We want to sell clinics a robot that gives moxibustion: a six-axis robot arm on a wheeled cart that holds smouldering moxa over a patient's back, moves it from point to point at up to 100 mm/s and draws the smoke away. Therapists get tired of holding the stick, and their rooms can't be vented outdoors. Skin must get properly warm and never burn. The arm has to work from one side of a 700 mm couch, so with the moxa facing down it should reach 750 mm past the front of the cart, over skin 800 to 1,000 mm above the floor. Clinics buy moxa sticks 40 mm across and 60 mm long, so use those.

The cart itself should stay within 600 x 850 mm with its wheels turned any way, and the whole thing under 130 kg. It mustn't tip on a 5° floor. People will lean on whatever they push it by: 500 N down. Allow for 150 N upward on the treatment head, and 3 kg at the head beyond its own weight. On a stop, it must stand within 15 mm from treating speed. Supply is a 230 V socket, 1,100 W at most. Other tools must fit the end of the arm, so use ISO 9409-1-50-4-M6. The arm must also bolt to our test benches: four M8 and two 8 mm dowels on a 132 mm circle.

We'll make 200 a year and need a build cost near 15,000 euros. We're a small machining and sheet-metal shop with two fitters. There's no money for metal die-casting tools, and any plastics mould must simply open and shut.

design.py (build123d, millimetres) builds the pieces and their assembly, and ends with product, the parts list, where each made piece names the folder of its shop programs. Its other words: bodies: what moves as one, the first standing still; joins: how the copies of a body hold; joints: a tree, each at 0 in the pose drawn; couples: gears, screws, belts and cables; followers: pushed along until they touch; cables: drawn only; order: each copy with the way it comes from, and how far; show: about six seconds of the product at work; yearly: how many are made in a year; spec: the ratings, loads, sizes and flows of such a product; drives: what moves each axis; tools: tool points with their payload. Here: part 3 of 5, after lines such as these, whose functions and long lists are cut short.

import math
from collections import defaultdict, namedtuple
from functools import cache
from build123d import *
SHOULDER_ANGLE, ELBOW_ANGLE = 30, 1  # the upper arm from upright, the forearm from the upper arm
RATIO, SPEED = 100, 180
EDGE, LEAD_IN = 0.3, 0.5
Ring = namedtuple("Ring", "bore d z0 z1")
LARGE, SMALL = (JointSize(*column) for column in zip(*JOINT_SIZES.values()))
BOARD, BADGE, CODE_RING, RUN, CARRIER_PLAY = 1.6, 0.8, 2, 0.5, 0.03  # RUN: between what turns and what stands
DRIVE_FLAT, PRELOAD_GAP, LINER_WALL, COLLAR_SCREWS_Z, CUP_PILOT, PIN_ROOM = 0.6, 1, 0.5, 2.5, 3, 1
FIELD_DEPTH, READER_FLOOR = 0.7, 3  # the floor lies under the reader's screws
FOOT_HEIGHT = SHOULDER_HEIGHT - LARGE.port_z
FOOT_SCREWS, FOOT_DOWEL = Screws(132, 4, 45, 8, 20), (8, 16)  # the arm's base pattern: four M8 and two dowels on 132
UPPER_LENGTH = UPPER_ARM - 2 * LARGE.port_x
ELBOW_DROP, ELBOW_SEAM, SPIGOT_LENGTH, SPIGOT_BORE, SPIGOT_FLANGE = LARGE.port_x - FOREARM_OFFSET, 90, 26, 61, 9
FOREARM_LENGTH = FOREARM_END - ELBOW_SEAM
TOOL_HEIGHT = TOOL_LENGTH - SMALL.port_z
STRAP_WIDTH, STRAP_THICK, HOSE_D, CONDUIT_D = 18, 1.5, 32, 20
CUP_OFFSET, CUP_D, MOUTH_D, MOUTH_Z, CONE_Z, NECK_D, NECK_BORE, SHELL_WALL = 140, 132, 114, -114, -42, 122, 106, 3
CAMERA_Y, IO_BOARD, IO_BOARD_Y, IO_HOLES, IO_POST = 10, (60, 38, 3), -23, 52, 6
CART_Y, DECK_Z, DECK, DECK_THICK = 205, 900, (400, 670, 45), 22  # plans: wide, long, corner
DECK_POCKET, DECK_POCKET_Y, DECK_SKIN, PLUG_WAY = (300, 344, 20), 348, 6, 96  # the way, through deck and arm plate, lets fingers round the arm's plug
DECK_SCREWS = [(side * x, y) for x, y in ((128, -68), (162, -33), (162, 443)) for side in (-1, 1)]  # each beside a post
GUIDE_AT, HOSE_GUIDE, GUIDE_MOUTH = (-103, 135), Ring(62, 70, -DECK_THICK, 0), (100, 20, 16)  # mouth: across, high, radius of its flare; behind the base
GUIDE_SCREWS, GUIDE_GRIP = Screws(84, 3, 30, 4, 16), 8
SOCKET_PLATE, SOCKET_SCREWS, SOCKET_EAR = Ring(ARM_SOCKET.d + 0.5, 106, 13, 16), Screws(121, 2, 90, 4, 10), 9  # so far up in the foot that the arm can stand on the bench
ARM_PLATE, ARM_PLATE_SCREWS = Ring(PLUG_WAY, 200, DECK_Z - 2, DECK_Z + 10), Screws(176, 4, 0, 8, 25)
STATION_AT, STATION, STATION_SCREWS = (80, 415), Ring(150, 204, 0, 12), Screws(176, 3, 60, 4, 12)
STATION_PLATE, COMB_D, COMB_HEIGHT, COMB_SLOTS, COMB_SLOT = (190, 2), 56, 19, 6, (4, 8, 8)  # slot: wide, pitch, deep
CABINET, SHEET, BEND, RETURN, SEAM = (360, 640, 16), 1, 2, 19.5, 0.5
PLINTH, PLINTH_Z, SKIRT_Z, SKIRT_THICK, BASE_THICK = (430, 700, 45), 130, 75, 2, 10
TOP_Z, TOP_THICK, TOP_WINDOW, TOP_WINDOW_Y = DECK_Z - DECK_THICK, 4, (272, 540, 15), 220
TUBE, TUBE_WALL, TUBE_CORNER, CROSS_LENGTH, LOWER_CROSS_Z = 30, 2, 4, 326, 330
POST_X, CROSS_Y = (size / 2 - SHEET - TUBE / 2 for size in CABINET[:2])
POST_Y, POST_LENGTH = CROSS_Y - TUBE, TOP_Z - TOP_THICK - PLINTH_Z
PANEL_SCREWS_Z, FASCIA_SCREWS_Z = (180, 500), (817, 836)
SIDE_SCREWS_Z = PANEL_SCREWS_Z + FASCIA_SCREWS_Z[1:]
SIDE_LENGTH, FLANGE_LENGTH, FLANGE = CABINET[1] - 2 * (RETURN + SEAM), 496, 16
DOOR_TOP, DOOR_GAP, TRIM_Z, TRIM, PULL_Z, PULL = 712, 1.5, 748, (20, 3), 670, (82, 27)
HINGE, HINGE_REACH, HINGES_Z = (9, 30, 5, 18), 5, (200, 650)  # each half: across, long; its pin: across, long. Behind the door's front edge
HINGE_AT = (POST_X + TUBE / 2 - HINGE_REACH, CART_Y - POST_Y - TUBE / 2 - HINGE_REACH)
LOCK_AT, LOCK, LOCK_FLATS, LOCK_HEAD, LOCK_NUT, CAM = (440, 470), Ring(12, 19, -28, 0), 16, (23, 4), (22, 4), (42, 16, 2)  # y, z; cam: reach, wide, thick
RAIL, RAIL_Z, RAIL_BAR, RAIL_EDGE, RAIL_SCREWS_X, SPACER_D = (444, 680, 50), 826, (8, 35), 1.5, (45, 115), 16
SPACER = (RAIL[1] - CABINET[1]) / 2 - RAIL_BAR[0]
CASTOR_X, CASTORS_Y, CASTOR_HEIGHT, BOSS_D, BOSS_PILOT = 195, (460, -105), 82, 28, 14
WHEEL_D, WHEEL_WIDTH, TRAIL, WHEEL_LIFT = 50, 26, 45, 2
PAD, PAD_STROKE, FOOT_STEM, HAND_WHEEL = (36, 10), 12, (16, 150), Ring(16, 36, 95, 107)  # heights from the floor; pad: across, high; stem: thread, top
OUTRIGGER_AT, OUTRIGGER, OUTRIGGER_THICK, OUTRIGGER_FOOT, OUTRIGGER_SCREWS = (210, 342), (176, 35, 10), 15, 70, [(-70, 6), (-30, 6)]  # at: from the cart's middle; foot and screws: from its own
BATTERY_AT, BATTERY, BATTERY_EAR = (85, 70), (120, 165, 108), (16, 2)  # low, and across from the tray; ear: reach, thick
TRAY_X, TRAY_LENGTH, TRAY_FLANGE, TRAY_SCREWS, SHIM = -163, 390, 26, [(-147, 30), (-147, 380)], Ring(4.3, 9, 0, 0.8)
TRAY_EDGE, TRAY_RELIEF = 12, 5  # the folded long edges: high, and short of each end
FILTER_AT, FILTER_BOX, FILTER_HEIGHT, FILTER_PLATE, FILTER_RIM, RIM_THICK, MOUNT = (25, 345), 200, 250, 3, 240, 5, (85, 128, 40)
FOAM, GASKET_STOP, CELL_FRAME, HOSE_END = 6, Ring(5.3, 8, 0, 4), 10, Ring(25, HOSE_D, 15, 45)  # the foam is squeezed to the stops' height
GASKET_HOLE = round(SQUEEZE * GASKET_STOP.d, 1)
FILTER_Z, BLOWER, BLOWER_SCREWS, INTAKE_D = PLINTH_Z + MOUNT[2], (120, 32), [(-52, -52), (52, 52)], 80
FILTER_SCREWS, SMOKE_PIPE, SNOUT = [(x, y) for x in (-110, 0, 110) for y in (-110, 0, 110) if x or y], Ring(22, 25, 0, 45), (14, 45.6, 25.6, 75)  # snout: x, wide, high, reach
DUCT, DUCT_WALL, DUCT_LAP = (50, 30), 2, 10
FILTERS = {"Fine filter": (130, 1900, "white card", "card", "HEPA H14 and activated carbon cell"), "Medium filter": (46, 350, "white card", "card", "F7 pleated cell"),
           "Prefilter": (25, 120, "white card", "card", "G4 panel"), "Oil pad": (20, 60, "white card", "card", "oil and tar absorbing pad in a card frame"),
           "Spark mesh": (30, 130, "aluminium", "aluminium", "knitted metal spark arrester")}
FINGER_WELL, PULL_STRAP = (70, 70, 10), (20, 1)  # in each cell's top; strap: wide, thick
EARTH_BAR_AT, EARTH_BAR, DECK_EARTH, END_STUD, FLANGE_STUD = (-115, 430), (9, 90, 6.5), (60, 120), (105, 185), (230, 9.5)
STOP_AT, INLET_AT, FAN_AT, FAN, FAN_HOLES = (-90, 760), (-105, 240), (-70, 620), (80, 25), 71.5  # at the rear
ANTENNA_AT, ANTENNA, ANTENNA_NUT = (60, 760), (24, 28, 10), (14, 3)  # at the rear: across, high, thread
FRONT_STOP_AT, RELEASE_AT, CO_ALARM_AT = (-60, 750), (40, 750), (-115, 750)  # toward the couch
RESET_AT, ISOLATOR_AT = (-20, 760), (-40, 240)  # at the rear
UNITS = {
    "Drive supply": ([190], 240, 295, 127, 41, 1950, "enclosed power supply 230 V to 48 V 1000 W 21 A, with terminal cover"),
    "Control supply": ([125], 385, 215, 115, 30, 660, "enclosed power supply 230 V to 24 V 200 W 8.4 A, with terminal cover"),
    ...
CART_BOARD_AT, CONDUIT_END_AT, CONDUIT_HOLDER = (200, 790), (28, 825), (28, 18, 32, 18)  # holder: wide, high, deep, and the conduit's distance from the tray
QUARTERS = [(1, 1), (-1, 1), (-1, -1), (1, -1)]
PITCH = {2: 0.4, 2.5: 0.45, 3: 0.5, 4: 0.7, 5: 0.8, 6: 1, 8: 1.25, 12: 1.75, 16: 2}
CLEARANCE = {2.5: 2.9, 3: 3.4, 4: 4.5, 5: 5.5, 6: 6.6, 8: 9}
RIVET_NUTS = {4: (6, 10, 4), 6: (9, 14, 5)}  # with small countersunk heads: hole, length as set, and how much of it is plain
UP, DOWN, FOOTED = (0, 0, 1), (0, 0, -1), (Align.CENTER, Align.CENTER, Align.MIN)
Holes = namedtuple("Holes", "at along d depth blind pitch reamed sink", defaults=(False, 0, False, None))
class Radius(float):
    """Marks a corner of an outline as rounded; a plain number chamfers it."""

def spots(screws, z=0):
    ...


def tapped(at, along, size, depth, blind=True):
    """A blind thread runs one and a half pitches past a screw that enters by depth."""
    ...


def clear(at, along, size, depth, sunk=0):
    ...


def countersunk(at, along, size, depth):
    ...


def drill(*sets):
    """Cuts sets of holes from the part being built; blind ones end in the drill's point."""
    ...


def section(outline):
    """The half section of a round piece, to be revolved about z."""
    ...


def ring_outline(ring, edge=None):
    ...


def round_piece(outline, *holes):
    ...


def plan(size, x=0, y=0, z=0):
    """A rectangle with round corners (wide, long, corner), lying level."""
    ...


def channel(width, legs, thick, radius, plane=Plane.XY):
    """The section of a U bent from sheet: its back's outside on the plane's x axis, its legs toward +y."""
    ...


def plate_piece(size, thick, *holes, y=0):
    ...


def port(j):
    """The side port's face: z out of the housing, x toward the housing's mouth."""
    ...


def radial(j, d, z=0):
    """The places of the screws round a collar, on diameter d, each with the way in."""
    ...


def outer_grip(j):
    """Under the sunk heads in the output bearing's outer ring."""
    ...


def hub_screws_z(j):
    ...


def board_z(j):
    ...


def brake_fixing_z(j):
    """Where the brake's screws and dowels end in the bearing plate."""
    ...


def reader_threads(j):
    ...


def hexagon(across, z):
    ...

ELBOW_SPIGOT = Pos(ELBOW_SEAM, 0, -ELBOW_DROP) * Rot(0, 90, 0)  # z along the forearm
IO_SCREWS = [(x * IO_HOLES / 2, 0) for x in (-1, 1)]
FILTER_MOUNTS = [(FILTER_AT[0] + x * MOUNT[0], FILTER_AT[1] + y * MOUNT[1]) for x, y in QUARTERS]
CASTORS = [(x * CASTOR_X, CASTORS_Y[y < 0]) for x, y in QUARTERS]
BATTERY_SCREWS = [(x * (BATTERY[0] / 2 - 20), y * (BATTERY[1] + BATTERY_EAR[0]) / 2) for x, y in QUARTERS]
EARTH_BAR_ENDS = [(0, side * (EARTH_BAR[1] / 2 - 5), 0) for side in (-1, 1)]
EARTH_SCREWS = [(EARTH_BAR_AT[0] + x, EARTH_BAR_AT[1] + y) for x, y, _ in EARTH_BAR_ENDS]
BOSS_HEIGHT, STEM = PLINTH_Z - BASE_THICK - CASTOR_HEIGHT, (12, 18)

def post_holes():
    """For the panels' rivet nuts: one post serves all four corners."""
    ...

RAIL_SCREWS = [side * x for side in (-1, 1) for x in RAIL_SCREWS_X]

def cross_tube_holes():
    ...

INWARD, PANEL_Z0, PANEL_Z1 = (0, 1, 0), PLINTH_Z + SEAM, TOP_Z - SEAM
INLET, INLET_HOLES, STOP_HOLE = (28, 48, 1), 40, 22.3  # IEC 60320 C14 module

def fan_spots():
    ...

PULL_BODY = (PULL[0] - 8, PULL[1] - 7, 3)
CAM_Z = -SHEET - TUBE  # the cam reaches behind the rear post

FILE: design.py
def make_lock_cam():
    reach, wide, thick = CAM
    with BuildPart() as cam:
        with BuildSketch(Plane.XY.offset(CAM_Z)):
            with Locations(((reach - wide / 2) / 2, 0)):
                SlotOverall(reach + wide / 2, wide)
            RectangleRounded(8.1, 8.1, 1, mode=Mode.SUBTRACT)
        extrude(amount=-thick)
    return cam.part


def make_antenna():
    d, high, stud = ANTENNA
    return round_piece([(0, -12), (stud, -12, LEAD_IN), (stud, 0), (d, 0), (d - 4, high, Radius(5)), (0, high)])


def make_battery():
    (wide, long, high), (reach, thick) = BATTERY, BATTERY_EAR
    with BuildPart() as battery:
        extrude(plan((wide, long, 4)), high)
        extrude(plan((wide, long + 2 * reach, 4)), thick)
        drill(clear([(x, y, 0) for x, y in BATTERY_SCREWS], UP, 5, thick))
    return battery.part


@cache
def make_pull():
    wide, high, corner = PULL_BODY
    with BuildPart() as pull:
        extrude(plan((*PULL, 6)), 1.5)
        extrude(plan((wide - 0.3, high - 0.3, corner)), -14)
        with Locations((0, 0, -SHEET - 0.1)):
            Box(wide + 1, 8, 2, align=(Align.CENTER, Align.CENTER, Align.MAX))
        chamfer(pull.edges().filter_by(Axis.Y).filter_by(lambda e: abs(e.center().X) > wide / 2).group_by(Axis.Z)[0], 0.6)
        extrude(plan((wide - 3, high - 3, corner - 1), z=1.5), -14, mode=Mode.SUBTRACT)
        with Locations((0, high / 2 - 1, 1.5)):  # the lip that the fingers hook behind
            Box(wide - 2, 4, 1.5, align=(Align.CENTER, Align.MAX, Align.MAX))
    return pull.part


@cache
def make_trim():
    with BuildPart() as trim:
        Box(TRIM[1], SIDE_LENGTH, TRIM[0])
    return trim.part


def rail_holes():
    return [countersunk([(side * RAIL[1] / 2, RAIL[0] / 2 - x, 0) for x in RAIL_SCREWS_X], (-side, 0, 0), 6, RAIL_BAR[0]) for side in (-1, 1)]


@cache
def make_rail():
    """One side of the rail, with half of each end."""
    wide, long, corner = RAIL
    with BuildPart() as rail:
        extrude(channel(long, wide / 2 - 0.25, RAIL_BAR[0], corner - RAIL_BAR[0]), RAIL_BAR[1] / 2, both=True)
        fillet([e for e in rail.edges() if abs(e.center().Z) > 1 and e.length > 2 * RAIL_BAR[0]], RAIL_EDGE)
        drill(*rail_holes())
    return rail.part


SPACER_RING = Ring(CLEARANCE[6], SPACER_D, 0, SPACER)


def unit_holes(name):
    """Two threads in a unit's back, from its middle."""
    long, high = UNITS[name][2:4]
    return [(side * max(long / 2 - 15, 0), side * (high / 2 - 12)) for side in (-1, 1)]


@cache
def make_tray():
    """Shims under the top plate take up what the welded frame strays."""
    at, high = lambda y, z: (CART_Y - y, 0, z), POST_LENGTH - SHIM.z1
    with BuildPart() as tray:
        extrude(channel(high, TRAY_FLANGE, SHEET, BEND, Plane((0, 0, PLINTH_Z + high / 2), UP, (-1, 0, 0))), TRAY_LENGTH / 2 - BEND - SHEET, both=True)
        extrude(channel(TRAY_LENGTH, TRAY_EDGE, SHEET, BEND, Plane.XY.offset(PLINTH_Z + high / 2)), high / 2 - TRAY_RELIEF, both=True)
        drill(clear([at(middle + y, UNITS[name][1] + z) for name in UNITS for middle in UNITS[name][0] for y, z in unit_holes(name)] + [at(*CONDUIT_END_AT)], INWARD, 4, SHEET),
              clear([at(CART_BOARD_AT[0] + y, CART_BOARD_AT[1]) for y, _ in IO_SCREWS], INWARD, 2.5, SHEET),
              Holes([(CART_Y - y, x - TRAY_X, PLINTH_Z) for x, y in TRAY_SCREWS], UP, 5, high))
    return tray.part


@cache
def make_unit(name):
    long, high, deep = UNITS[name][2:5]
    with BuildPart() as unit:
        extrude(plan((long, high, 2)), deep)
        with Locations((0, -high / 2, deep)):  # the step for its terminals
            Box(2 * long, 28, deep, mode=Mode.SUBTRACT)
        drill(Holes([(x, y, 0) for x, y in unit_holes(name)], UP, 4, 7))
    return unit.part


def make_conduit_holder():
    wide, high, deep, middle = CONDUIT_HOLDER
    with BuildPart() as holder:
        Box(wide, high, deep, align=FOOTED)
        drill(Holes([(0, -high / 2, middle)], (0, 1, 0), CONDUIT_D, high), Holes([(0, 0, 0)], UP, 4, 7))
    return holder.part


@cache
def make_fan():
    size, thick = FAN
    with BuildPart() as fan:
        extrude(plan((size, size, 4)), thick)
        drill(Holes([(0, 0, 0)], UP, size - 4, thick), Holes([(x - FAN_AT[0], z - FAN_AT[1], 0) for x, z in fan_spots()], UP, CLEARANCE[4], thick))
        with Locations((0, 0, thick / 2)):
            Cylinder(16, thick - 4)
            with PolarLocations(0, 2, 0, 180):
                Box(size - 2, 3, 4)
    return fan.part


@cache
def make_inlet():
    wide, high, corner = INLET
    with BuildPart() as inlet:
        extrude(plan((INLET_HOLES + 9, high + 8, 4)), 3)
        extrude(plan((wide - 0.5, high - 0.5, corner)), -45)
        extrude(plan((24, 16, 2), y=-12, z=3), -17, mode=Mode.SUBTRACT)
        extrude(plan((20, 13, 1), y=13, z=3), 3)
        drill(clear([(side * INLET_HOLES / 2, 0, 3) for side in (-1, 1)], DOWN, 3, 3))
    return inlet.part


PLUG_LENGTH, LUG, LOCK_WASHER = 38, (14, 0.8), Ring(4.3, 8, 0, 0.8)  # lug: reach, thick


@cache
def make_mains_connector():
    with BuildPart() as plug:
        extrude(plan((24.06, 16.06, 2), y=-12, z=3), -17)
        extrude(plan((28, 20, 5), y=-12, z=3), PLUG_LENGTH, taper=6)
    return plug.part


@cache
def make_earth_lug():
    reach, thick = LUG
    with BuildPart() as lug:
        Cylinder(4, thick, align=FOOTED)
        Box(reach, 4, thick, align=(Align.MIN, Align.CENTER, Align.MIN))
        with Locations((reach, 0, 0)):
            Box(6, 4, 4, align=(Align.MAX, Align.CENTER, Align.MIN))
        drill(Holes([(0, 0, 0)], UP, LOCK_WASHER.bore, thick))
    return lug.part


EARTH_WAYS = [(0, 9 * k - 27, EARTH_BAR[2]) for k in range(7)]


@cache
def make_earth_bar():
    with BuildPart() as bar:
        Box(*EARTH_BAR, align=FOOTED)
        drill(clear(EARTH_BAR_ENDS, UP, 4, EARTH_BAR[2]), Holes(EARTH_WAYS, DOWN, 4, 3, True))
    return bar.part


@cache
def make_stop_button():
    return round_piece([(0, -16), (22, -16, 1), (22, 0), (30, 0), (30, 10, 1), (22, 10), (22, 18), (40, 18, 1), (40, 30, Radius(8)), (0, 30)])


@cache
def make_stop_contacts():
    return round_piece([(0, -50), (32, -50, 1), (32, 0, 1), (22, 0), (22, -17), (0, -17)])


AXLE_Z = WHEEL_LIFT + WHEEL_D / 2 - CASTOR_HEIGHT


@cache
def make_castor_stem():
    d, length = STEM
    with BuildPart() as stem:
        revolve(section([(0, length), (d, length, 1), (d, -20), (30, -20), (30, -24), (0, -24)]), Axis.Z)
        extrude(hexagon(22, 0), -12.95)
    return stem.part


@cache
def make_castor_horn():
    with BuildPart() as horn:
        revolve(section([(12.1, -13), (56, -13, Radius(5)), (56, -29), (0, -29), (0, -24.05), (30.2, -24.05), (30.2, -19.95), (12.1, -19.95)]), Axis.Z)
        with BuildSketch(Plane.XZ.offset(WHEEL_WIDTH / 2 + 0.5), Plane.XZ.offset(-WHEEL_WIDTH / 2 - 5.5)):
            Polygon((10, -19), (10, -29), (TRAIL - 18, -33), (TRAIL - 9, AXLE_Z - 9), (TRAIL + 9, AXLE_Z - 9), (TRAIL + 9, -35), (24, -19), align=None)
        extrude(amount=5)
        with Locations((TRAIL, 0, AXLE_Z)):
            Cylinder(4, WHEEL_WIDTH + 4, rotation=(90, 0, 0))
    return horn.part


@cache
def make_levelling_foot():
    """It stands on z = 0, and is turned by its hand wheel."""
    (pad, high), (d, top), w = PAD, FOOT_STEM, HAND_WHEEL
    return round_piece([(0, 0), (pad, 0, 1), (pad, high, 3), (d, high), (d, w.z0), (w.d, w.z0, 1), (w.d, w.z1, 1), (d, w.z1), (d, top, 1), (0, top)])


def outrigger_holes():
    """For the foot, and for the screws."""
    return [tapped([(OUTRIGGER_FOOT, 0, 0)], UP, FOOT_STEM[0], OUTRIGGER_THICK, False), clear([(x, y, 0) for x, y in OUTRIGGER_SCREWS], UP, 8, OUTRIGGER_THICK)]


@cache
def make_outrigger():
    return plate_piece(OUTRIGGER, OUTRIGGER_THICK, *outrigger_holes())


@cache
def make_castor_wheel():
    half = WHEEL_WIDTH / 2
    return round_piece([(8.1, -half), (WHEEL_D, -half, Radius(5)), (WHEEL_D, half, Radius(5)), (8.1, half)])


# ------------------------------------------------------------------------------------------------ cart: smoke filter
def filter_floor_holes():
    return [tapped([(x, y, 0) for x, y in BLOWER_SCREWS], UP, 3, FILTER_PLATE, False)]

@cache
def make_filter_floor():
    return plate_piece((FILTER_BOX + 10, 2 * MOUNT[1] + 22, 6), FILTER_PLATE, Holes([(0, 0, 0)], UP, INTAKE_D, FILTER_PLATE),
                       Holes([(x * MOUNT[0], y * MOUNT[1], 0) for x, y in QUARTERS], UP, 7, FILTER_PLATE), *filter_floor_holes())


@cache
def make_filter_wall():
    with BuildPart() as wall:
        extrude(channel(FILTER_BOX, FILTER_BOX / 2, SHEET, BEND), FILTER_HEIGHT)
    return wall.part


BOX_INSIDE = FILTER_BOX - 2 * SHEET
CELL = BOX_INSIDE - 1.6
RIM_PLANS = (FILTER_RIM, FILTER_RIM, 8), (BOX_INSIDE, BOX_INSIDE, BEND)  # outside and inside
CELL_PLANS = (CELL, CELL, 3), (CELL - 2 * CELL_FRAME, CELL - 2 * CELL_FRAME, 3)


def filter_frame(plans, thick, holes=()):
    with BuildPart() as frame:
        extrude(plan(plans[0]), thick)
        extrude(plan(plans[1]), thick, mode=Mode.SUBTRACT)
        drill(*holes)
    return frame.part


def filter_rim_holes():
    return [tapped([(x, y, 0) for x, y in FILTER_SCREWS], UP, 5, RIM_THICK, False)]


@cache
def make_filter_rim():
    return filter_frame(RIM_PLANS, RIM_THICK, filter_rim_holes())


@cache
def make_filter_gasket():
    return filter_frame(RIM_PLANS, FOAM, [Holes([(x, y, 0) for x, y in FILTER_SCREWS], UP, GASKET_HOLE, FOAM)])


@cache
def make_cell_gasket():
    """One under the stack and one in the lid: no smoke passes round the cells, and the two share what the cells' heights stray (0.5 each)."""
    return filter_frame(CELL_PLANS, FOAM)


@cache
def make_hose_clip():
    with BuildPart() as clip:
        revolve(section(ring_outline(Ring(HOSE_D, HOSE_D + 1.4, 0, 9))), Axis.Z)
        with Locations((0, HOSE_D / 2 + 4.8, 4.5)):
            Cylinder(4.5, 20, rotation=(0, 90, 0))
    return clip.part


@cache
def make_filter_lid():
    return plate_piece(RIM_PLANS[0], FILTER_PLATE, Holes([(x, y, 0) for x, y in FILTER_SCREWS], UP, 6, FILTER_PLATE), Holes([(0, 0, 0)], UP, SMOKE_PIPE.d + 0.3, FILTER_PLATE))


@cache
def make_filter(thick):
    """A finger goes under the strap that spans the closed, moulded well in its top, and lifts it out."""
    with BuildPart() as layer:
        extrude(plan(CELL_PLANS[0]), thick)
        for z in (0, thick - 4):
            extrude(plan(CELL_PLANS[1], z=z), 4, mode=Mode.SUBTRACT)
        extrude(plan(FINGER_WELL, z=thick), -min(24, thick / 2 + 2), mode=Mode.SUBTRACT)
        with Locations((0, 0, thick - 1)):
            Box(CELL - CELL_FRAME, *PULL_STRAP, align=(Align.CENTER, Align.CENTER, Align.MAX))
    return layer.part


@cache
def make_blower():
    (size, thick), (x, wide, high, reach) = BLOWER, SNOUT
    with BuildPart() as blower:
        Cylinder(size / 2, thick, align=(Align.CENTER, Align.CENTER, Align.MAX))
        with BuildSketch():
            SlotCenterPoint((0, 0), BLOWER_SCREWS[1], 14)
        extrude(amount=-thick)
        with Locations((x, 0, -thick / 2)):
            Box(wide, reach, high, align=(Align.CENTER, Align.MIN, Align.CENTER))
            Box(wide - 4, reach, high - 4, align=(Align.CENTER, Align.MIN, Align.CENTER), mode=Mode.SUBTRACT)
        drill(Holes([(0, 0, 0)], DOWN, INTAKE_D - 2, thick - 4), clear([(a, b, 0) for a, b in BLOWER_SCREWS], DOWN, 3, thick))
    return blower.part


DUCT_LENGTH = math.floor(CART_Y + CABINET[1] / 2 - SHEET - FILTER_AT[1] - SNOUT[3] + DUCT_LAP)


@cache
def make_exhaust_duct():
    with BuildPart() as duct:
        Box(*DUCT, DUCT_LENGTH, align=FOOTED)
        Box(*(side - 2 * DUCT_WALL for side in DUCT), DUCT_LENGTH, align=FOOTED, mode=Mode.SUBTRACT)
    return duct.part


@cache
def make_mount():
    return round_piece([(0, -8), (6, -8, LEAD_IN), (6, 0), (20, 0), (20, MOUNT[2]), (6, MOUNT[2]), (6, MOUNT[2] - 10), (0, MOUNT[2] - 10)])


# ------------------------------------------------------------------------------------------------ where everything goes, and in which order
PLACES, PIECES, BODIES = defaultdict(list), {}, defaultdict(list, cart=[])
JOINS, JOINTS, COUPLES, DRIVES, CABLES = [], [], [], [], []
WHITE, GREY, SILVER, BLACK = "white paint", "#8f9194 paint", "aluminium", "black plastic"
FLIP = Rot(180, 0, 0)


def made(name, material, finish, folder=None, **more):
    PIECES[name] = {"folder": folder or name.lower().replace(" ", "_"), "material": material, "finish": finish, **more}


def bought(name, what, finish=None, material=None, grams=None, **more):
    PIECES[name] = {"bought": what, **{k: v for k, v in dict(finish=finish, material=material, grams=grams).items() if v}, **more}


def thread(male, d, start, end, pitch=None):
    return {"male": male, "d": d, "pitch": pitch or PITCH[d], "from": list(start), "to": list(end)}


def point(place, *at):
    return [round(v, 3) for v in (place * Pos(*at)).position]


def way(place, *along):
    return [round(v, 6) for v in (place * Pos(*along)).position - place.position]


def put(piece, place, body="cart"):
    PLACES[piece].append(place)
    BODIES[body].append(name := f"{piece}-{len(PLACES[piece])}")
    return name


def step(copies, frame=Location(), along=UP, travel=60):
    return {"put": [copies] if isinstance(copies, str) else list(copies), "from": way(frame, *along), "travel": travel}


def group(name, steps, frame=Location(), along=UP, travel=60):
    return [{"group": name, "steps": steps}, step("@" + name, frame, along, travel)]


def led_in(one, *path):
    """A step that comes round a corner."""
    return {"put": one["put"], "path": [list(move) for move in path]}


def first(*copies):
    return {"put": list(copies)}


def joined(copy, to, how):
    JOINS.append([copy, to, how])
    return copy


def screw_in(size, length, places, body="cart", standard="ISO4762", travel=None):
    """Screws that point the same way, as one step. Cap screws are class 12.9; all in the arm, the head and the blower go in with medium threadlocker, but not those of the joints' caps: it cracks ABS."""
    name = {"ISO4762": "Cap screw", "ISO7380": "Button screw", "ISO10642": "Countersunk screw"}[standard] + f" M{size:g}x{length:g}"
    bought(name, f"{standard} M{size:g}x{length:g}")
    return step([put(name, place, body) for place in places], places[0], UP, travel or length + 10)


def screw_circle(screws, frame, z, body="cart", turn=Location(), **more):
    return screw_in(screws.size, screws.length, [frame * Pos(at) * turn for at in spots(screws, z)], body, **more)


def dowel(size, place, into, body="cart"):
    bought(name := "Dowel {:g}x{:g}".format(*size), "ISO2338 {:g}x{:g}".format(*size))
    return joined(put(name, place, body), into, "press")


def spring_pins(pins, frame, top, into, body):
    bought(name := f"Spring pin {pins.size}x{pins.length}", f"coiled spring pin ISO 8748 {pins.size}x{pins.length}, heavy duty", "blackened steel", "spring steel", round(0.0046 * pins.size ** 2 * pins.length, 1))
    return [joined(put(name, frame * Pos(at), body), into, "press") for at in spots(pins, top - pins.length)]


def magnet(size, place, into, body="cart"):
    bought(name := "Magnet {}x{}".format(*size), "MAGNET {}x{}".format(*size))
    return joined(put(name, place, body), into, "glue")


def nut(size, place, body="cart", locking=False):
    bought(name := f"{'Lock nut' if locking else 'Nut'} M{size}", f"{'ISO10511' if locking else 'ISO4032'} M{size}")
    return put(name, place, body)


def rivet_nuts(size, tube, place, holes):
    """Set in a tube's wall after coating, as one step."""
    _, length, plain = RIVET_NUTS[size]
    bought(name := f"Rivet nut M{size}", f"blind rivet nut M{size}, knurled, small countersunk head", "zinc steel", "steel", round(0.018 * size ** 3, 1), threads=[thread(False, size, (0, 0, -plain), (0, 0, -length))])
    places = [place * Plane(at, z_dir=-Vector(holes.along)).location for at in holes.at]
    return step([joined(put(name, at), tube, "crimp") for at in places], places[0], travel=25)


def cable(d, finish, *stops):
    """stops: (body, place, point, heading) along its way."""
    CABLES.append({"d": d, "finish": finish, "through": [[body, point(place, *at), way(place, *Vector(heading).normalized())] for body, place, at, heading in stops]})


def smooth(points, start=None, end=None):
    """Stops through points (body, x, y, z), each heading between its neighbours."""
    at = [Vector(p[1:]) for p in points]
    legs = [(b - a).normalized() for a, b in zip(at, at[1:])]
    headings = [start or legs[0], *(a + b for a, b in zip(legs, legs[1:])), end or legs[-1]]
    return [(p[0], Location(), p[1:], heading) for p, heading in zip(points, headings)]


def backward(stops):
    return [(body, place, at, -Vector(heading)) for body, place, at, heading in reversed(stops)]


# Frames, base to tool: of each joint's housing, and of the face that its output is screwed to
FOOT = Pos(0, 0, ARM_PLATE.z1)
SOCKET = FOOT * Pos(0, 0, SOCKET_PLATE.z0) * FLIP
OUT1 = HOUSING1 = FOOT * Pos(0, 0, FOOT_HEIGHT)
OUT2 = HOUSING1 * port(LARGE)
HOUSING2 = OUT2 * Rot(0, 0, 180 + SHOULDER_ANGLE)
UPPER = HOUSING2 * port(LARGE)
UPPER_END = UPPER * Pos(0, 0, UPPER_LENGTH) * FLIP
HOUSING3 = UPPER_END * port(LARGE).inverse()
OUT3 = HOUSING3 * Rot(0, 0, 180 + ELBOW_ANGLE)
FORE = OUT3 * ELBOW_SPIGOT
FORE_END = FORE * Pos(0, 0, FOREARM_LENGTH + SPIGOT_FLANGE) * Rot(0, 180, 0)
HOUSING4 = FORE_END * port(SMALL).inverse()
OUT4 = HOUSING4 * Rot(0, 0, 90 + SHOULDER_ANGLE + ELBOW_ANGLE)
HOUSING5 = OUT4 * port(SMALL).inverse()
OUT5 = HOUSING5 * Rot(0, 0, -90)
HOUSING6 = OUT5 * port(SMALL).inverse()
OUT6 = HOUSING6 * Rot(0, 0, -90)
TOOL = OUT6 * Pos(0, 0, -TOOL_HEIGHT)
CUP = TOOL * Pos(0, -CUP_OFFSET, 0)

Axis6 = namedtuple("Axis6", "name size housing out holder driven low high sense")  # holder: the housing's link; sense: the axis along or against the housing's z
WRIST_ANGLE = 90 - SHOULDER_ANGLE - ELBOW_ANGLE
# The ranges are the arm's own. With the head on, the controller keeps cup and hoses off the wrist and the cart, which leaves the tool roll about -100 to 140
AXES = [Axis6("base", LARGE, HOUSING1, OUT1, "shoulder", "cart", -175, 175, 1),
        Axis6("shoulder", LARGE, HOUSING2, OUT2, "upper arm", "shoulder", -175 - SHOULDER_ANGLE, 175 - SHOULDER_ANGLE, 1),
        Axis6("elbow", LARGE, HOUSING3, OUT3, "upper arm", "forearm", -160 - ELBOW_ANGLE, 160 - ELBOW_ANGLE, 1),
        Axis6("wrist pitch", SMALL, HOUSING4, OUT4, "forearm", "wrist 1", -175 - WRIST_ANGLE, 175 - WRIST_ANGLE, -1),
        Axis6("wrist yaw", SMALL, HOUSING5, OUT5, "wrist 1", "wrist 2", -85, 265, 1),
        Axis6("tool roll", SMALL, HOUSING6, OUT6, "wrist 2", "tool", -175, 175, 1)]
LINKS = ["cart", "shoulder", "upper arm", "forearm", "wrist 1", "wrist 2", "tool"]

for j, motor, brake, grams in ((LARGE, "600 W 1.9 Nm 11 A rms, 16 A rms at peak torque", "2 Nm 8 W", (440, 125, 400, 270, 190, 80, 160, 270, 50)), (SMALL, "130 W 0.4 Nm 4 A rms, 7 A rms at peak torque", "0.4 Nm 4 W", (125, 35, 200, 100, 70, 35, 50, 95, 20))):
    n, b, size = j.name, j.bearing, j.posts.size
    made(f"{n} housing", "aluminium A356", WHITE)
    made(f"{n} output flange", "aluminium 7075-T6", SILVER)
    made(f"{n} output hub", "steel C45", "blackened steel")
    made(f"{n} cable tube", "stainless steel 304", "stainless steel")
    made(f"{n} rotor shaft", "steel C45", "steel")
    made(f"{n} stator carrier", "aluminium 6061-T6", SILVER)
    made(f"{n} bearing plate", "aluminium 6061-T6", SILVER)
    made(f"{n} driver board", "FR4", "green")
    made(f"{n} cap", "ABS", "#e8542a plastic")
    made(f"{n} badge", "ABS", "white plastic")
    reducer, rollers = f"strain wave reducer set, size {j.gear_size}, {RATIO}:1, high-torque cup type with H12 pin holes in flexspline and circular spline", f"crossed roller bearing {b.bore}x{b.d}x{b.z1 - b.z0} with mounting holes and H12 pin holes, sealed"
    motor, brake = f"frameless torque motor {j.stator.d} mm 48 V {motor}", f"spring-applied disc brake {j.brake.d} mm 24 V {brake}, with dowel holes and a tapped back"
    for (piece, what, finish), weight in zip((("stator", motor, "copper"), ("rotor", motor, "dark grey paint"), ("outer race", rollers, "steel"), ("inner race", rollers, "steel"),
                                              ("circular spline", reducer, "blackened steel"), ("flexspline", reducer, "steel"), ("wave generator", reducer, "steel"),
                                              ("brake", brake, "zinc steel"), ("brake disc", brake, "blackened steel")), grams):
        bought(f"{n} {piece}", what, finish, "steel", weight)
    PIECES[f"{n} brake"]["threads"] = [thread(False, j.reader_screws.size, at, Vector(at) - Vector(0, 0, reader_threads(j).depth)) for at in reader_threads(j).at]
    bought(f"{n} encoder reader", "dual absolute encoder read head 3.3 V 0.3 W, in an aluminium case with dowel holes", "black anodised aluminium", "aluminium", j.brake.d // 2)
    bought(f"{n} motor code ring", f"magnetic code ring {j.motor_ring_d} mm, 17 bit", "dark grey paint", "steel", j.motor_ring_d // 3)
    bought(f"{n} output code ring", f"magnetic code ring {j.output_ring_d} mm, 19 bit", "dark grey paint", "steel", j.output_ring_d // 3)
    bought(f"{n} mouth seal", "lubricated X-ring {:g}x{:g}".format(*j.mouth_seal), "black rubber", "rubber NBR", j.mouth_seal[1] // 1.2)
    for piece, seal in (("shaft seal", j.shaft_seal), ("tube seal", j.tube_seal)):
        bought(f"{n} {piece}", f"rotary lip seal {seal.bore}x{seal.d}x{seal.z1 - seal.z0:g}", "black rubber", "rubber NBR", seal.d // 8)
    bought(f"{n} bearing outer ring", f"BEARING {j.ball_name}")
    bought(f"{n} bearing inner ring", f"BEARING {j.ball_name}")
    for ring, weight in (("outer", j.guide.d / 10), ("inner", j.guide.bore / 20)):
        bought(f"{n} guide {ring} ring", f"thin ball bearing {j.guide_name} ZZ, {j.guide.bore}x{j.guide.d}x{j.guide.z1 - j.guide.z0:g}", "steel", "steel", weight)
    bought(f"{n} wave washer", f"preload wave washer for a {j.ball_name} bearing, free height 2", "blackened steel", "spring steel", 0.5)
    bought(f"{n} liner", f"polyamide sleeving {j.tube.bore - 2 * LINER_WALL:g} x {LINER_WALL:g}, cut to length", "white plastic", "PA12", round(0.17 * j.tube.bore, 1))
    bought(f"{n} cap seal", f"ORING {j.bore_d}x{j.cord:g}")
    for piece, length, stud in (("lower standoff", j.lower_post, j.posts.length), ("upper standoff", j.upper_post, 6)):
        bought(f"{n} {piece}", f"hexagon standoff M{size:g}x{length}, male and female", "brass", "brass", round(0.17 * length, 1),
               threads=[thread(True, size, (0, 0, 0), (0, 0, -stud)), thread(False, size, (0, 0, length), (0, 0, length - min(length - 1, 7)))])


def build_joint(a):
    """A joint as a module, built, greased and run in on the bench; the fixed faces round the reducer get flange sealant. Gives its steps, the steps that close it once its leads are on, and its housing."""
    j, H, O, spin, far = a.size, a.housing, a.out, a.name + " rotor", a.size.cap.z1
    n = j.name + " "
    fixed = lambda piece, z=0: put(n + piece, H * Pos(0, 0, z), a.holder)
    output = lambda piece, z=0: put(n + piece, O * Pos(0, 0, z), a.driven)
    rotating = lambda piece, z=0: put(n + piece, H * Pos(0, 0, z), spin)
    down, up = (lambda copies, travel=far: step(copies, H, UP, travel)), (lambda copies, travel=40: step(copies, H, DOWN, travel))
    flange, housing, hub, carrier, shaft = output("output flange"), fixed("housing"), output("output hub"), fixed("stator carrier"), rotating("rotor shaft")
    tube, plate, reader = joined(output("cable tube"), hub, "press"), fixed("bearing plate"), fixed("encoder reader")
    dowels = [dowel((j.brake_pins.size, j.brake_pins.length), H * Pos(at), plate, a.holder) for at in spots(j.brake_pins, brake_fixing_z(j))]
    stator, rotor = joined(fixed("stator"), carrier, "glue"), joined(rotating("rotor"), shaft, "glue")
    flexspline, wave = output("flexspline"), joined(rotating("wave generator"), shaft, "glue")  # on a flat, with a retaining compound that lets go at 120 C, like the brake's hub and both code rings
    front, rear = ([fixed("bearing outer ring", seat.z0), joined(rotating("bearing inner ring", seat.z0), shaft, "press")] for seat in (j.front_ball, j.rear_ball))
    joined(rear[0], plate, "press")
    guide = [joined(fixed("guide outer ring", j.guide.z0), reader, "press"), joined(output("guide inner ring", j.guide.z0), tube, "press")]
    bore, cord = j.mouth_seal
    steps = [first(housing), collar_dowel(j, H * port(j), housing, a.holder), up([fixed("outer race"), output("inner race")]), screw_circle(j.outer_screws, H, j.bearing.z1 - outer_grip(j), a.holder, FLIP),
             *group(a.name + " output shaft", [first(hub), down(tube, 30), down(joined(output("liner"), tube, "glue"))], H, UP, far),
             *group(a.name + " flange", [first(flange), down(output("mouth seal", (j.seal_groove.z0 + j.bearing.z0) / 2), 20)], H, DOWN, 30),
             screw_circle(j.hub_screws, O, hub_screws_z(j), a.driven, FLIP), down(spring_pins(j.hub_pins, O, j.hub.z1, hub, a.driven)),
             down(flexspline), down(spring_pins(j.cup_pins, O, j.boss.z1, hub, a.driven)), screw_circle(j.cup_screws, O, j.boss.z1, a.driven, travel=far),
             down(fixed("circular spline")), screw_circle(j.spline_screws, H, j.spline.z1, a.holder, travel=far), down(spring_pins(j.spline_pins, H, j.spline.z1, housing, a.holder)),
             *group(a.name + " motor", [first(carrier), up(joined(fixed("shaft seal"), carrier, "press")), down(fixed("wave washer"), 40), down(stator, 40),
                                        *group(a.name + " rotor", [first(shaft), up(rotor), up(front)], H, UP, 60),
                                        *group(a.name + " wave generator", [first(wave), up(joined(rotating("tube seal"), wave, "press"))], H, DOWN, 40),
                                        *group(a.name + " bearing plate", [first(plate), down(dowels, 20)], H, UP, 40), down(rear, 40)], H, UP, far),
             screw_circle(j.carrier_screws, H, j.brake.z0, a.holder, travel=far),
             down([fixed("brake"), joined(rotating("brake disc"), shaft, "glue")]), screw_circle(j.brake_screws, H, brake_fixing_z(j) + j.brake_screws.length, a.holder, travel=far),
             down(joined(rotating("motor code ring"), shaft, "glue")), down(reader), down(guide, 40),
             screw_circle(j.reader_screws, H, j.brake.z1 + READER_FLOOR, a.holder, travel=far), down(joined(output("output code ring"), tube, "glue")),
             down([put(n + "lower standoff", H * Pos(at), a.holder) for at in spots(j.posts, j.brake.z0)]), down(fixed("driver board", board_z(j))),
             down([put(n + "upper standoff", H * Pos(at), a.holder) for at in spots(j.posts, board_z(j) + BOARD)])]
    closing = [down(fixed("cap seal", j.cap_seat_z - 0.675 * j.cord), 20), down(cap := fixed("cap"), 20),
               screw_circle(j.posts._replace(length=j.cap_screw), H, j.cap.z1 - BADGE, a.holder, standard="ISO10642"), down(joined(fixed("badge", j.cap.z1 - BADGE), cap, "glue"), 20)]  # it peels off
    on, moves = sorted((a.holder, a.driven), key=LINKS.index)
    axis = way(H, 0, 0, a.sense)
    JOINTS.append({"name": a.name, "type": "hinge", "on": on, "moves": moves, "at": point(H, 0, 0, j.bearing.z0), "axis": axis, "range": [a.low, a.high]})
    JOINTS.append({"name": spin, "type": "hinge", "on": a.holder, "moves": spin, "at": point(H, 0, 0, j.rotor.z0), "axis": axis})
    COUPLES.append({"follows": spin, "drive": a.name, "ratio": -RATIO if on == a.holder else RATIO, "between": [wave, flexspline], "unit": True})
    DRIVES.append({"joint": a.name, "by": [stator, rotor], "rated": j.rated, "peak": j.peak, "speed": SPEED, "brake": True})
    return steps, closing, housing


def collar_dowel(j, frame, piece, body):
    return step(dowel(j.dowel, frame * Pos(j.dowel_r, 0, j.collar.z0 - j.dowel[1] / 2), piece, body), frame, UP, 20)


def stretched(copy):
    """A closed band, stretched over and let onto its seat"""
    return {"put": [copy], "in_place": "opened"}


def screw_collar(j, frame, piece, body, band):
    """The screws round a collar go in from outside, and its band covers them."""
    s = j.collar_screws
    screws = [screw_in(s.size, s.length, [frame * Plane(at, z_dir=-Vector(along)).location], body, "ISO10642") for at, along in radial(j, j.collar.d)]
    return [*screws, stretched(joined(put(band, frame, body), piece, "press"))]


def build_frame():
    for name in ("Base plate", "Skirt", "Castor boss", "Post", "Cross tube", "Top plate"):
        made(name, "mild steel S235", GREY)
    base = put("Base plate", Pos(0, 0, PLINTH_Z - BASE_THICK))
    bosses = [joined(put("Castor boss", Pos(x, y, CASTOR_HEIGHT)), base, "weld") for x, y in CASTORS]  # MIG fillets, like all of the frame; the threads are chased after welding
    skirts = [joined(put("Skirt", Pos(side * PLINTH[0] / 2, CART_Y, SKIRT_Z) * Rot(0, 0, side * 90)), base, "weld") for side in (1, -1)]
    post_places = [Pos(x * POST_X, CART_Y + y * POST_Y, PLINTH_Z) * Rot(0, 0, 90 - 90 * x) for x, y in QUARTERS]
    posts = [joined(put("Post", place), base, "weld") for place in post_places]
    cross_places = [[Pos(0, CART_Y, z) * Rot(0, 0, turn) * Pos(-CROSS_LENGTH / 2, CROSS_Y, 0) * Rot(0, 90, 0) for z in (RAIL_Z, LOWER_CROSS_Z)] for turn in (0, 180)]
    crosses = [[put("Cross tube", place) for place in end] for end in cross_places]
    top = put("Top plate", Pos(0, 0, TOP_Z - TOP_THICK))
    for k, post in enumerate(posts):
        JOINS.extend([piece, post, "weld"] for piece in (*crosses[k // 2], top))
    steps = [first(base), step(bosses, along=DOWN), step(skirts[0], along=(1, 0, 0), travel=250), step(skirts[1], along=(-1, 0, 0), travel=250), step(posts), step(crosses[0], along=(0, 1, 0)),
             step(crosses[1], along=(0, -1, 0)), step(top)]
    bought("Hinge pin half", "weld-on lift-off hinge 60, the half with the pin", GREY, "steel", 18)
    steps.append(step([joined(put("Hinge pin half", Pos(*HINGE_AT, z) * Rot(0, 0, 90)), posts[3], "weld") for z in HINGES_Z], along=(1, 0, 0)))
    post_nuts, (cross_nuts,) = post_holes()[0], cross_tube_holes()
    for post, place, (x, _) in zip(posts, post_places, QUARTERS):
        heights = FASCIA_SCREWS_Z if x > 0 else SIDE_SCREWS_Z
        steps.append(rivet_nuts(4, post, place, post_nuts._replace(at=[at for at in post_nuts.at if at[2] + PLINTH_Z in heights])))
    for (upper, lower), (high, low) in zip(crosses, cross_places):
        steps += [rivet_nuts(6, upper, high, cross_nuts), rivet_nuts(6, lower, low, cross_nuts._replace(at=cross_nuts.at[1::2]))]
    castor = "swivel castor with M12 stem and 50 mm wheel, 125 kg"
    bought("Castor stem", castor, "zinc steel", "steel", 70, threads=[thread(True, STEM[0], (0, 0, 0), (0, 0, STEM[1]))])
    bought("Castor horn", castor, "#d9d9d6 paint", "aluminium", 140)
    bought("Castor wheel", castor, "black rubber", "PA6", 55)
    for k, (x, y) in enumerate(CASTORS, 1):
        place = Pos(x, y, CASTOR_HEIGHT) * Rot(0, 0, -90 if y > 0 else 90)
        parts = [put("Castor stem", place), put("Castor horn", place, f"castor {k}"), put("Castor wheel", place * Pos(TRAIL, 0, AXLE_Z) * Rot(90, 0, 0), f"wheel {k}")]
        JOINTS.append({"name": f"swivel {k}", "type": "hinge", "on": "cart", "moves": f"castor {k}", "at": point(place, 0, 0, -22), "axis": list(UP)})
        JOINTS.append({"name": f"wheel {k}", "type": "hinge", "on": f"castor {k}", "moves": f"wheel {k}", "at": point(place, TRAIL, 0, AXLE_Z), "axis": way(place, 0, 1, 0)})
        steps.append(step(parts, along=DOWN, travel=30))
    return steps


def build_deck():
    made("Deck", "aluminium 6061-T6", GREY)
    made("Station ring", "aluminium 6061-T6", SILVER)
    made("Station plate", "steel DC01", "black paint")
    made("Ash comb", "aluminium 6061-T6", "black anodised aluminium")
    made("Arm plate", "mild steel S235", "zinc steel")
    station, under = Pos(*STATION_AT, DECK_Z), Pos(*STATION_AT, DECK_Z - DECK_SKIN)
    deck = put("Deck", Pos(0, 0, TOP_Z))
    steps = [first(deck), step(put("Station plate", station)), step([put("Station ring", station), put("Ash comb", station * Pos(0, 0, STATION_PLATE[1]))]),
             screw_circle(STATION_SCREWS, under, 0, turn=FLIP), screw_in(6, 14, [under * FLIP])]
    made("Hose guide", "acetal (POM)", "white plastic")
    steps += [step(put("Hose guide", guide := Pos(*GUIDE_AT, DECK_Z))), screw_circle(GUIDE_SCREWS, guide, -GUIDE_GRIP, turn=FLIP, travel=40)]
    steps += [*earth_lug(EARTHS["deck"]), screw_in(4, 8, [EARTHS["deck"] * ON_LUG], standard="ISO7380")]
    plate = put("Arm plate", Location())
    pins = [dowel(FOOT_DOWEL, FOOT * Pos(x * FOOT_SCREWS.circle / 2, 0, -FOOT_DOWEL[1] / 2), plate) for x in (-1, 1)]
    from_below = lambda points, *side: led_in(screw_in(8, 16, [Pos(x, y, TOP_Z - TOP_THICK) * FLIP for x, y in points]), (0, 0, -120), (*side, 0))
    return [*group("deck", steps), from_below(DECK_SCREWS[:2], 0, -300), from_below(DECK_SCREWS[2:], 500, 0), step(plate), screw_circle(ARM_PLATE_SCREWS, FOOT, 0), step(pins)], plate


def on_tray(y, z):
    return Plane((TRAY_X + SHEET, y, z), (0, 1, 0), (1, 0, 0)).location


def io_board(place, thick, body):
    """The board on two standoffs, on a sheet whose inside is the place's z = 0."""
    made("IO board", "FR4", "green")
    bought("Board standoff", f"hexagon standoff M2.5x{IO_POST}, female", "brass", "brass", 0.7, threads=[thread(False, 2.5, (0, 0, IO_POST), (0, 0, 0))])
    at = [place * Pos(x, y, 0) for x, y in IO_SCREWS]
    return [step([put("Board standoff", p, body) for p in at], place), screw_in(2.5, 4, [p * Pos(0, 0, -thick) * FLIP for p in at], body, "ISO7380"),
            step(put("IO board", place * Pos(0, 0, IO_POST), body), place), screw_in(2.5, 4, [p * Pos(0, 0, IO_POST + BOARD) for p in at], body, "ISO7380")]


def on_rear(x, z):
    return Plane((x, CART_Y + CABINET[1] / 2, z), (-1, 0, 0), (0, 1, 0)).location


def on_front(x, z):
    return Plane((x, CART_Y - CABINET[1] / 2, z), (1, 0, 0), (0, -1, 0)).location


def facing(turn, reach):
    return Pos(0, CART_Y, 0) * Rot(0, 0, turn) * Pos(0, -reach / 2, 0)


def on_flange(panel, z, rear=1):
    return panel * Pos(rear * FLANGE_STUD[0], FLANGE_STUD[1], z + SHEET) * Rot(0, 0, 90 + 90 * rear)


FRONT, REAR, RIGHT, LEFT = facing(0, CABINET[1]), facing(180, CABINET[1]), facing(90, CABINET[0]), facing(-90, CABINET[0])
ON_END, ON_LUG = Pos(END_STUD[0], SHEET, END_STUD[1]) * Rot(-90, 0, 0), Pos(0, 0, LOCK_WASHER.z1 + LUG[1])
# Where each touchable metal piece takes its own earth lead: z out of the metal, x along the lug
EARTHS = {"rear": REAR * ON_END, "front": FRONT * ON_END, "side": on_flange(LEFT, PANEL_Z0, -1), "fascia": on_flange(RIGHT, DOOR_TOP + DOOR_GAP), "door": on_flange(RIGHT, PLINTH_Z + DOOR_GAP, -1),
          "deck": Pos(*DECK_EARTH, TOP_Z) * FLIP}
EARTH_BAR_PLACE = Pos(*EARTH_BAR_AT, PLINTH_Z + LOCK_WASHER.z1)


def earth_lug(place, body="cart"):
    """A lug on a toothed washer that bites through the paint."""
    bought("Lock washer", "serrated lock washer DIN 6798 A4.3", "zinc steel", "spring steel", 0.2)
    bought("Earth lug", "ring terminal M4 for 1.5 mm2", "tin", "copper", 0.8)
    return [step(put("Lock washer", place, body), place, travel=25), step(put("Earth lug", place * Pos(0, 0, LOCK_WASHER.z1), body), place, travel=25)]


def earthed(panel, name, body="cart"):
    """The first steps of a panel: a flush stud, its lug and its nut."""
    bought("Earth stud", "STUD M4x10")
    place = EARTHS[name]
    return [first(panel), step(joined(put("Earth stud", place * Pos(0, 0, -SHEET), body), panel, "press"), place, DOWN, 20), *earth_lug(place, body), step(nut(4, place * ON_LUG, body), place, travel=25)]


def build_tray():
    made("Tray", "galvanised steel DX51D", "zinc steel")
    steps, units, screws = [first(put("Tray", Pos(TRAY_X, CART_Y, 0) * Rot(0, 0, -90)))], [], []
    for name, (ys, z, _, _, _, grams, what) in UNITS.items():
        bought(name, what, SILVER if grams > 400 else "#5b5f66 plastic", "aluminium" if grams > 400 else "PC V0", grams, threads=[thread(False, 4, (a, b, 0), (a, b, 7)) for a, b in unit_holes(name)])
        units += [put(name, on_tray(y, z)) for y in ys]
        screws += [on_tray(y, z) * Pos(a, b, -SHEET) * FLIP for y in ys for a, b in unit_holes(name)]
    bought("Conduit holder", f"ribbed holder for {CONDUIT_D} mm conduit, with an M4 insert", BLACK, "PA6", 10, threads=[thread(False, 4, (0, 0, 0), (0, 0, 7))])
    units.append(put("Conduit holder", on_tray(*CONDUIT_END_AT)))
    screws.append(on_tray(*CONDUIT_END_AT) * Pos(0, 0, -SHEET) * FLIP)
    steps += [step(units, along=(1, 0, 0)), screw_in(4, 6, screws, standard="ISO7380"), *io_board(on_tray(*CART_BOARD_AT), SHEET, "cart")]
    bought("Shim", "ISO7089 M4")
    bought("Earth bar", "brass earth bar, 7 ways, 1 to 6 mm2", "brass", "brass", 38)
    bought("Battery", "sealed lead-acid battery module 24 V 5.8 Ah, with a 15 A fuse", "#5b5f66 plastic", "ABS V0", 4800)
    under_top, battery = TOP_Z - TOP_THICK - SHIM.z1, Pos(*BATTERY_AT, PLINTH_Z)
    return [step([put("Lock washer", Pos(x, y, PLINTH_Z)) for x, y in EARTH_SCREWS]), step(put("Earth bar", EARTH_BAR_PLACE)),
            screw_in(4, 16, [EARTH_BAR_PLACE * Pos(x, y, EARTH_BAR[2]) for x, y, _ in EARTH_BAR_ENDS]),
            *group("tray", steps, along=(-1, 0, 0), travel=150), led_in(screw_in(4, 8, [Pos(x, y, PLINTH_Z + SHEET) for x, y in TRAY_SCREWS], standard="ISO7380"), (0, 0, 20), (450, 0, 0)),
            step([put("Shim", Pos(x, y, under_top)) for x, y in TRAY_SCREWS], along=(-1, 0, 0)), screw_in(4, 6, [Pos(x, y, under_top - SHEET) * FLIP for x, y in TRAY_SCREWS], standard="ISO7380"),
            step(put("Battery", battery), along=(1, 0, 0), travel=200), led_in(screw_in(5, 10, [battery * Pos(x, y, BATTERY_EAR[1]) for x, y in BATTERY_SCREWS]), (0, 0, 20), (250, 0, 0))]


FILTER = Pos(*FILTER_AT, FILTER_Z)
FILTER_LID = FILTER * Pos(0, 0, FILTER_PLATE + FILTER_HEIGHT + RIM_THICK + GASKET_STOP.z1)

def build_filter():
    for name in ("Filter floor", "Filter rim", "Filter lid", "Smoke pipe"):
        made(name, "mild steel S235", GREY)
    made("Filter wall", "steel DC01", GREY)
    for name in ("Filter gasket", "Cell gasket"):
        made(name, "foam", "black rubber")  # closed-cell EPDM
    bought("Gasket stop", "spacer sleeve 5.3x8x4", SILVER, "aluminium", 0.3)
    bought("Hose end", "smoke hose 25x32, the end that lies on the pipe", "white plastic", "silicone", 11)
    bought("Hose clip", "worm-drive hose clip DIN 3017, 25 to 40 x 9", "stainless steel", "stainless steel 304", 17)
    made("Exhaust duct", "aluminium 6063-T6", SILVER)
    bought("Blower", "brushless centrifugal blower 120x32, 24 V 30 W", BLACK, "PBT-GF30", 260)
    bought("Rubber mount", "rubber bobbin mount 20x40, M6 male and female", "black rubber", "rubber NR", 35,
           threads=[thread(True, 6, (0, 0, 0), (0, 0, -8)), thread(False, 6, (0, 0, MOUNT[2]), (0, 0, MOUNT[2] - 10))])
    inside, floor = FILTER * Pos(0, 0, FILTER_PLATE), put("Filter floor", FILTER)
    walls = [joined(put("Filter wall", inside * Rot(0, 0, turn) * Pos(0, -FILTER_BOX / 2, 0)), floor, "weld") for turn in (0, 180)]  # TIG, sealed all round
    rim, blower, lid = put("Filter rim", inside * Pos(0, 0, FILTER_HEIGHT)), put("Blower", FILTER), put("Filter lid", FILTER_LID)
    JOINS.extend([[*walls, "weld"], *([rim, wall, "weld"] for wall in walls)])
    duct = joined(put("Exhaust duct", FILTER * Pos(SNOUT[0], SNOUT[3] - DUCT_LAP, -BLOWER[1] / 2) * Rot(-90, 0, 0)), blower, "glue")
    box = [first(floor), step(walls[0]), step(walls[1], along=(0, 1, 0)), step(rim), step(blower, along=DOWN),
           screw_in(3, 35, [FILTER * Pos(x, y, -BLOWER[1]) * FLIP for x, y in BLOWER_SCREWS])]
    steps = [step([put("Rubber mount", Pos(x, y, PLINTH_Z)) for x, y in FILTER_MOUNTS]), {"group": "filter box", "steps": box}, {"put": ["@filter box"], "path": [[0, 0, 220], [0, 400, 0]]},
             *(led_in(screw_in(6, 10, [Pos(x, y, FILTER_Z + FILTER_PLATE)]), (0, 0, 20), (350, 0, 0)) for x, y in FILTER_MOUNTS[2:]),
             *(led_in(screw_in(6, 10, [Pos(x, y, FILTER_Z + FILTER_PLATE)]), (0, 0, 20), (0, 150, 0)) for x, y in FILTER_MOUNTS[:2]), step(duct, along=(0, 1, 0), travel=150)]
    z, on_rim = GASKET_STOP.z1, FILTER_LID * Pos(0, 0, -GASKET_STOP.z1)
    steps.append(step(put("Cell gasket", inside), travel=FILTER_HEIGHT + 10))
    for name, (thick, grams, finish, material, what) in FILTERS.items():
        bought(name, f"{what} {CELL:g}x{CELL:g}x{thick}, with pull strap", finish, material, grams)
        steps.append(step(put(name, inside * Pos(0, 0, z)), travel=FILTER_HEIGHT + 10 - z))
        z += thick
    pipe = joined(put("Smoke pipe", FILTER_LID), lid, "weld")
    hose = joined(put("Hose end", FILTER_LID), pipe, "press")
    return steps + [step(put("Filter gasket", on_rim)), step([put("Gasket stop", on_rim * Pos(x, y, 0)) for x, y in FILTER_SCREWS]),
                    *group("filter lid", [first(lid), step(pipe), step(joined(put("Cell gasket", FILTER_LID * Pos(0, 0, -FOAM)), lid, "glue"), along=DOWN)]),
                    *(led_in(screw_in(5, 12, [FILTER_LID * Pos(x, y, FILTER_PLATE)]), (0, 0, 70), (450, 0, 0)) for x, y in FILTER_SCREWS),
                    step(hose), step(joined(put("Hose clip", FILTER_LID * Pos(0, 0, HOSE_END.z0 + 8)), hose, "clamp"))]


def build_door():
    """It opens with a key, and stays where it is let go. It is hung before the fascia goes on, which then keeps it on its pins."""
    lock = "cam lock M19x1 with two keys, quarter turn"
    bought("Door pull", "snap-in flush pull 82x27 with finger lip", "white plastic", "ABS", 9)
    bought("Hinge socket half", "weld-on lift-off hinge 60, the half with the socket", WHITE, "steel", 12)
    bought("Lock body", lock, "chrome", "zinc", 25, threads=[thread(True, LOCK.d, (0, 0, 0), (0, 0, LOCK.z0), 1)])
    bought("Lock plug", lock, "chrome", "zinc", 35, threads=[thread(False, 5, (0, 0, CAM_Z - CAM[2] + 0.2), (0, 0, CAM_Z - CAM[2] + 10))])
    bought("Lock ring nut", "nut M19x1 of a cam lock", "zinc steel", "steel", 4, threads=[thread(False, LOCK.d, (0, 0, 0), (0, 0, LOCK_NUT[1]), 1)])
    bought("Lock cam", "straight cam 42 of a cam lock", "zinc steel", "steel", 11)
    door, at = put("Door", RIGHT, "door"), RIGHT * Pos(LOCK_AT[0] - CART_Y, 0, LOCK_AT[1]) * Rot(90, 0, 0)
    halves = [joined(put("Hinge socket half", Pos(*HINGE_AT, z), "door"), door, "weld") for z in HINGES_Z]
    pull = joined(put("Door pull", RIGHT * Pos(0, 0, PULL_Z) * Rot(90, 0, 0), "door"), door, "snap")
    body, plug = put("Lock body", at, "door"), put("Lock plug", at, "lock")
    steps = [*earthed(door, "door", "door"), step(halves, at, DOWN), step(pull, at), step([body, plug], at), step(put("Lock ring nut", at * Pos(0, 0, -SHEET) * FLIP, "door"), at, DOWN)]
    swing = 2 * math.degrees(math.atan2(HINGE_AT[1] - (CART_Y - CABINET[1] / 2 + RETURN), HINGE_REACH + SHEET))  # until it meets the front panel's edge
    JOINTS.append({"name": "door", "type": "hinge", "on": "cart", "moves": "door", "at": [*HINGE_AT, HINGES_Z[0]], "axis": list(DOWN), "range": [0, round(swing, 1)], "after": {"lock": 90}})
    JOINTS.append({"name": "lock", "type": "hinge", "on": "door", "moves": "lock", "at": point(at, 0, 0, 0), "axis": way(at, *DOWN), "range": [0, 90], "holds_by": [plug, body]})
    return [{"group": "door", "steps": steps}, led_in(first("@door"), (0, 0, HINGE[3] + 4), (80, 0, 0)),
            led_in(first(put("Lock cam", at, "lock")), (-12, 0, 0), (0, -60, 0), (0, 0, 320), (200, 0, 0)), screw_in(5, 8, [at * Pos(0, 0, CAM_Z - CAM[2]) * FLIP], "lock", "ISO7380")]


def build_panels():
    for name in ("Front panel", "Rear panel", "Side panel", "Fascia", "Door"):
        made(name, "steel DC01", WHITE)
    made("Trim", "aluminium 6063-T6", "#5d5a57 paint")
    made("Rail", "aluminium 6063-T6", GREY)
    made("Rail spacer", "aluminium 6061-T6", SILVER)
    bought("Fan", "axial fan 80x25, 24 V 2 W", BLACK, "PBT-GF30", 85)
    bought("Mains inlet", "IEC 60320 C14 inlet 250 V 6 A with two fuses, two-pole switch, medical filter and insulating boot", BLACK, "PA6-GF30 V0", 130)
    for head, what, finish, grams, block, contacts, colour in (
            ("Stop button", "emergency stop mushroom head 22 mm, twist release", "red plastic", 30, "Stop contacts", "emergency stop switch block 22 mm, two NC contacts 24 V 3 A", "yellow plastic"),
            ("Release button", "guarded hold-to-run push button head 22 mm", "yellow plastic", 12, "Release contacts", "push button switch block 22 mm, two NO contacts 60 V 3 A", BLACK),
            ("Reset button", "flush push button head 22 mm", "blue plastic", 12, "Reset contacts", "push button switch block 22 mm, one NO contact 24 V 3 A", BLACK),
            ("Battery switch", "key switch head 22 mm, off and on", BLACK, 25, "Battery contacts", "isolator switch block 22 mm, two poles 24 V 16 A", BLACK),
            ("CO sensor", "carbon monoxide sensor head 22 mm", "white plastic", 15, "CO alarm", "carbon monoxide alarm 24 V 1 W for a 22 mm sensor head, with buzzer and relay contact, set to 20 ppm", BLACK)):
        bought(head, what, finish, "PA6", grams, threads=[thread(True, 22, (0, 0, 0), (0, 0, -16), 1)])
        bought(block, contacts, colour, "PA6", 35, threads=[thread(False, 22, (0, 0, 0), (0, 0, -17), 1)])
    bought("Antenna", "stub antenna 2.4 and 5 GHz, M10x0.75 stud, with coaxial lead", BLACK, "ABS", 20, threads=[thread(True, ANTENNA[2], (0, 0, 0), (0, 0, -12), 0.75)])
    bought("Antenna nut", "panel nut M10x0.75", "nickel", "brass", 2, threads=[thread(False, ANTENNA[2], (0, 0, 0), (0, 0, ANTENNA_NUT[1]), 0.75)])
    bought("Mains connector", "IEC 60320 C13 connector, moulded on a 3 x 1 mm2 cord", BLACK, "PVC", 25)
    outward, out = Rot(90, 0, 0), (0, -1, 0)
    panel_screws = lambda place, heights: screw_in(4, 10, [place * Pos(side * POST_Y, 0, z) * outward for side in (-1, 1) for z in heights], standard="ISO7380")
    end_screws = lambda place: screw_in(6, 16, [place * Pos(x, 0, LOWER_CROSS_Z) * outward for x in RAIL_SCREWS[1::2]], standard="ISO7380")
    inlet, stop, within = on_rear(*INLET_AT), on_rear(*STOP_AT), Pos(0, 0, -SHEET)
    through = lambda head, back, place, turn=Location(): [step(put(head, place), place), step(put(back, place * within * turn), place, DOWN)]
    front_steps = [*earthed(put("Front panel", FRONT), "front"), *through("Stop button", "Stop contacts", on_front(*FRONT_STOP_AT)), *through("Release button", "Release contacts", on_front(*RELEASE_AT)),
                   *through("CO sensor", "CO alarm", on_front(*CO_ALARM_AT))]
    ears = [inlet * Pos(side * INLET_HOLES / 2, 0, 0) for side in (-1, 1)]
    rear_steps = [*earthed(put("Rear panel", REAR), "rear"), step(socket := put("Mains inlet", inlet), inlet), screw_in(3, 10, [ear * Pos(0, 0, 3) for ear in ears], standard="ISO7380"),
                  step([nut(3, ear * within * FLIP * Rot(0, 0, 30), locking=True) for ear in ears], inlet, DOWN), *through("Stop button", "Stop contacts", stop),
                  *through("Reset button", "Reset contacts", on_rear(*RESET_AT)), *through("Battery switch", "Battery contacts", on_rear(*ISOLATOR_AT)),
                  *through("Antenna", "Antenna nut", on_rear(*ANTENNA_AT), FLIP),
                  step(put("Fan", on_rear(*FAN_AT) * Pos(0, 0, -SHEET - FAN[1])), stop, DOWN), screw_in(4, 35, [on_rear(*at) for at in fan_spots()], standard="ISO7380"),
                  step([nut(4, on_rear(*at) * Pos(0, 0, -SHEET - FAN[1]) * FLIP, locking=True) for at in fan_spots()], stop, DOWN),
                  step(joined(put("Mains connector", inlet), socket, "press"), inlet)]  # plugged in by hand, and held by its contacts
    fascia = put("Fascia", RIGHT)
    steps = [*group("front panel", front_steps, FRONT, out, 80), end_screws(FRONT), *group("rear panel", rear_steps, REAR, out, 80), end_screws(REAR), *build_door(),
             *group("side panel", earthed(put("Side panel", LEFT), "side"), LEFT, out), panel_screws(LEFT, SIDE_SCREWS_Z),
             *group("fascia", earthed(fascia, "fascia"), RIGHT, out), panel_screws(RIGHT, FASCIA_SCREWS_Z),
             step(joined(put("Trim", Pos(CABINET[0] / 2 + TRIM[1] / 2, CART_Y, TRIM_Z)), fascia, "glue"), RIGHT, out)]
    steps += [step([put("Rail spacer", end * Pos(x, 0, RAIL_Z) * outward) for x in RAIL_SCREWS], end, out) for end in (FRONT, REAR)]
    steps += [step(put("Rail", side := Pos(0, 0, RAIL_Z) * facing(turn, RAIL[0])), side, out, 250) for turn in (90, -90)]
    steps += [screw_in(6, 35, [end * Pos(x, -SPACER - RAIL_BAR[0], RAIL_Z) * outward for x in RAIL_SCREWS], standard="ISO10642") for end in (FRONT, REAR)]
    return steps
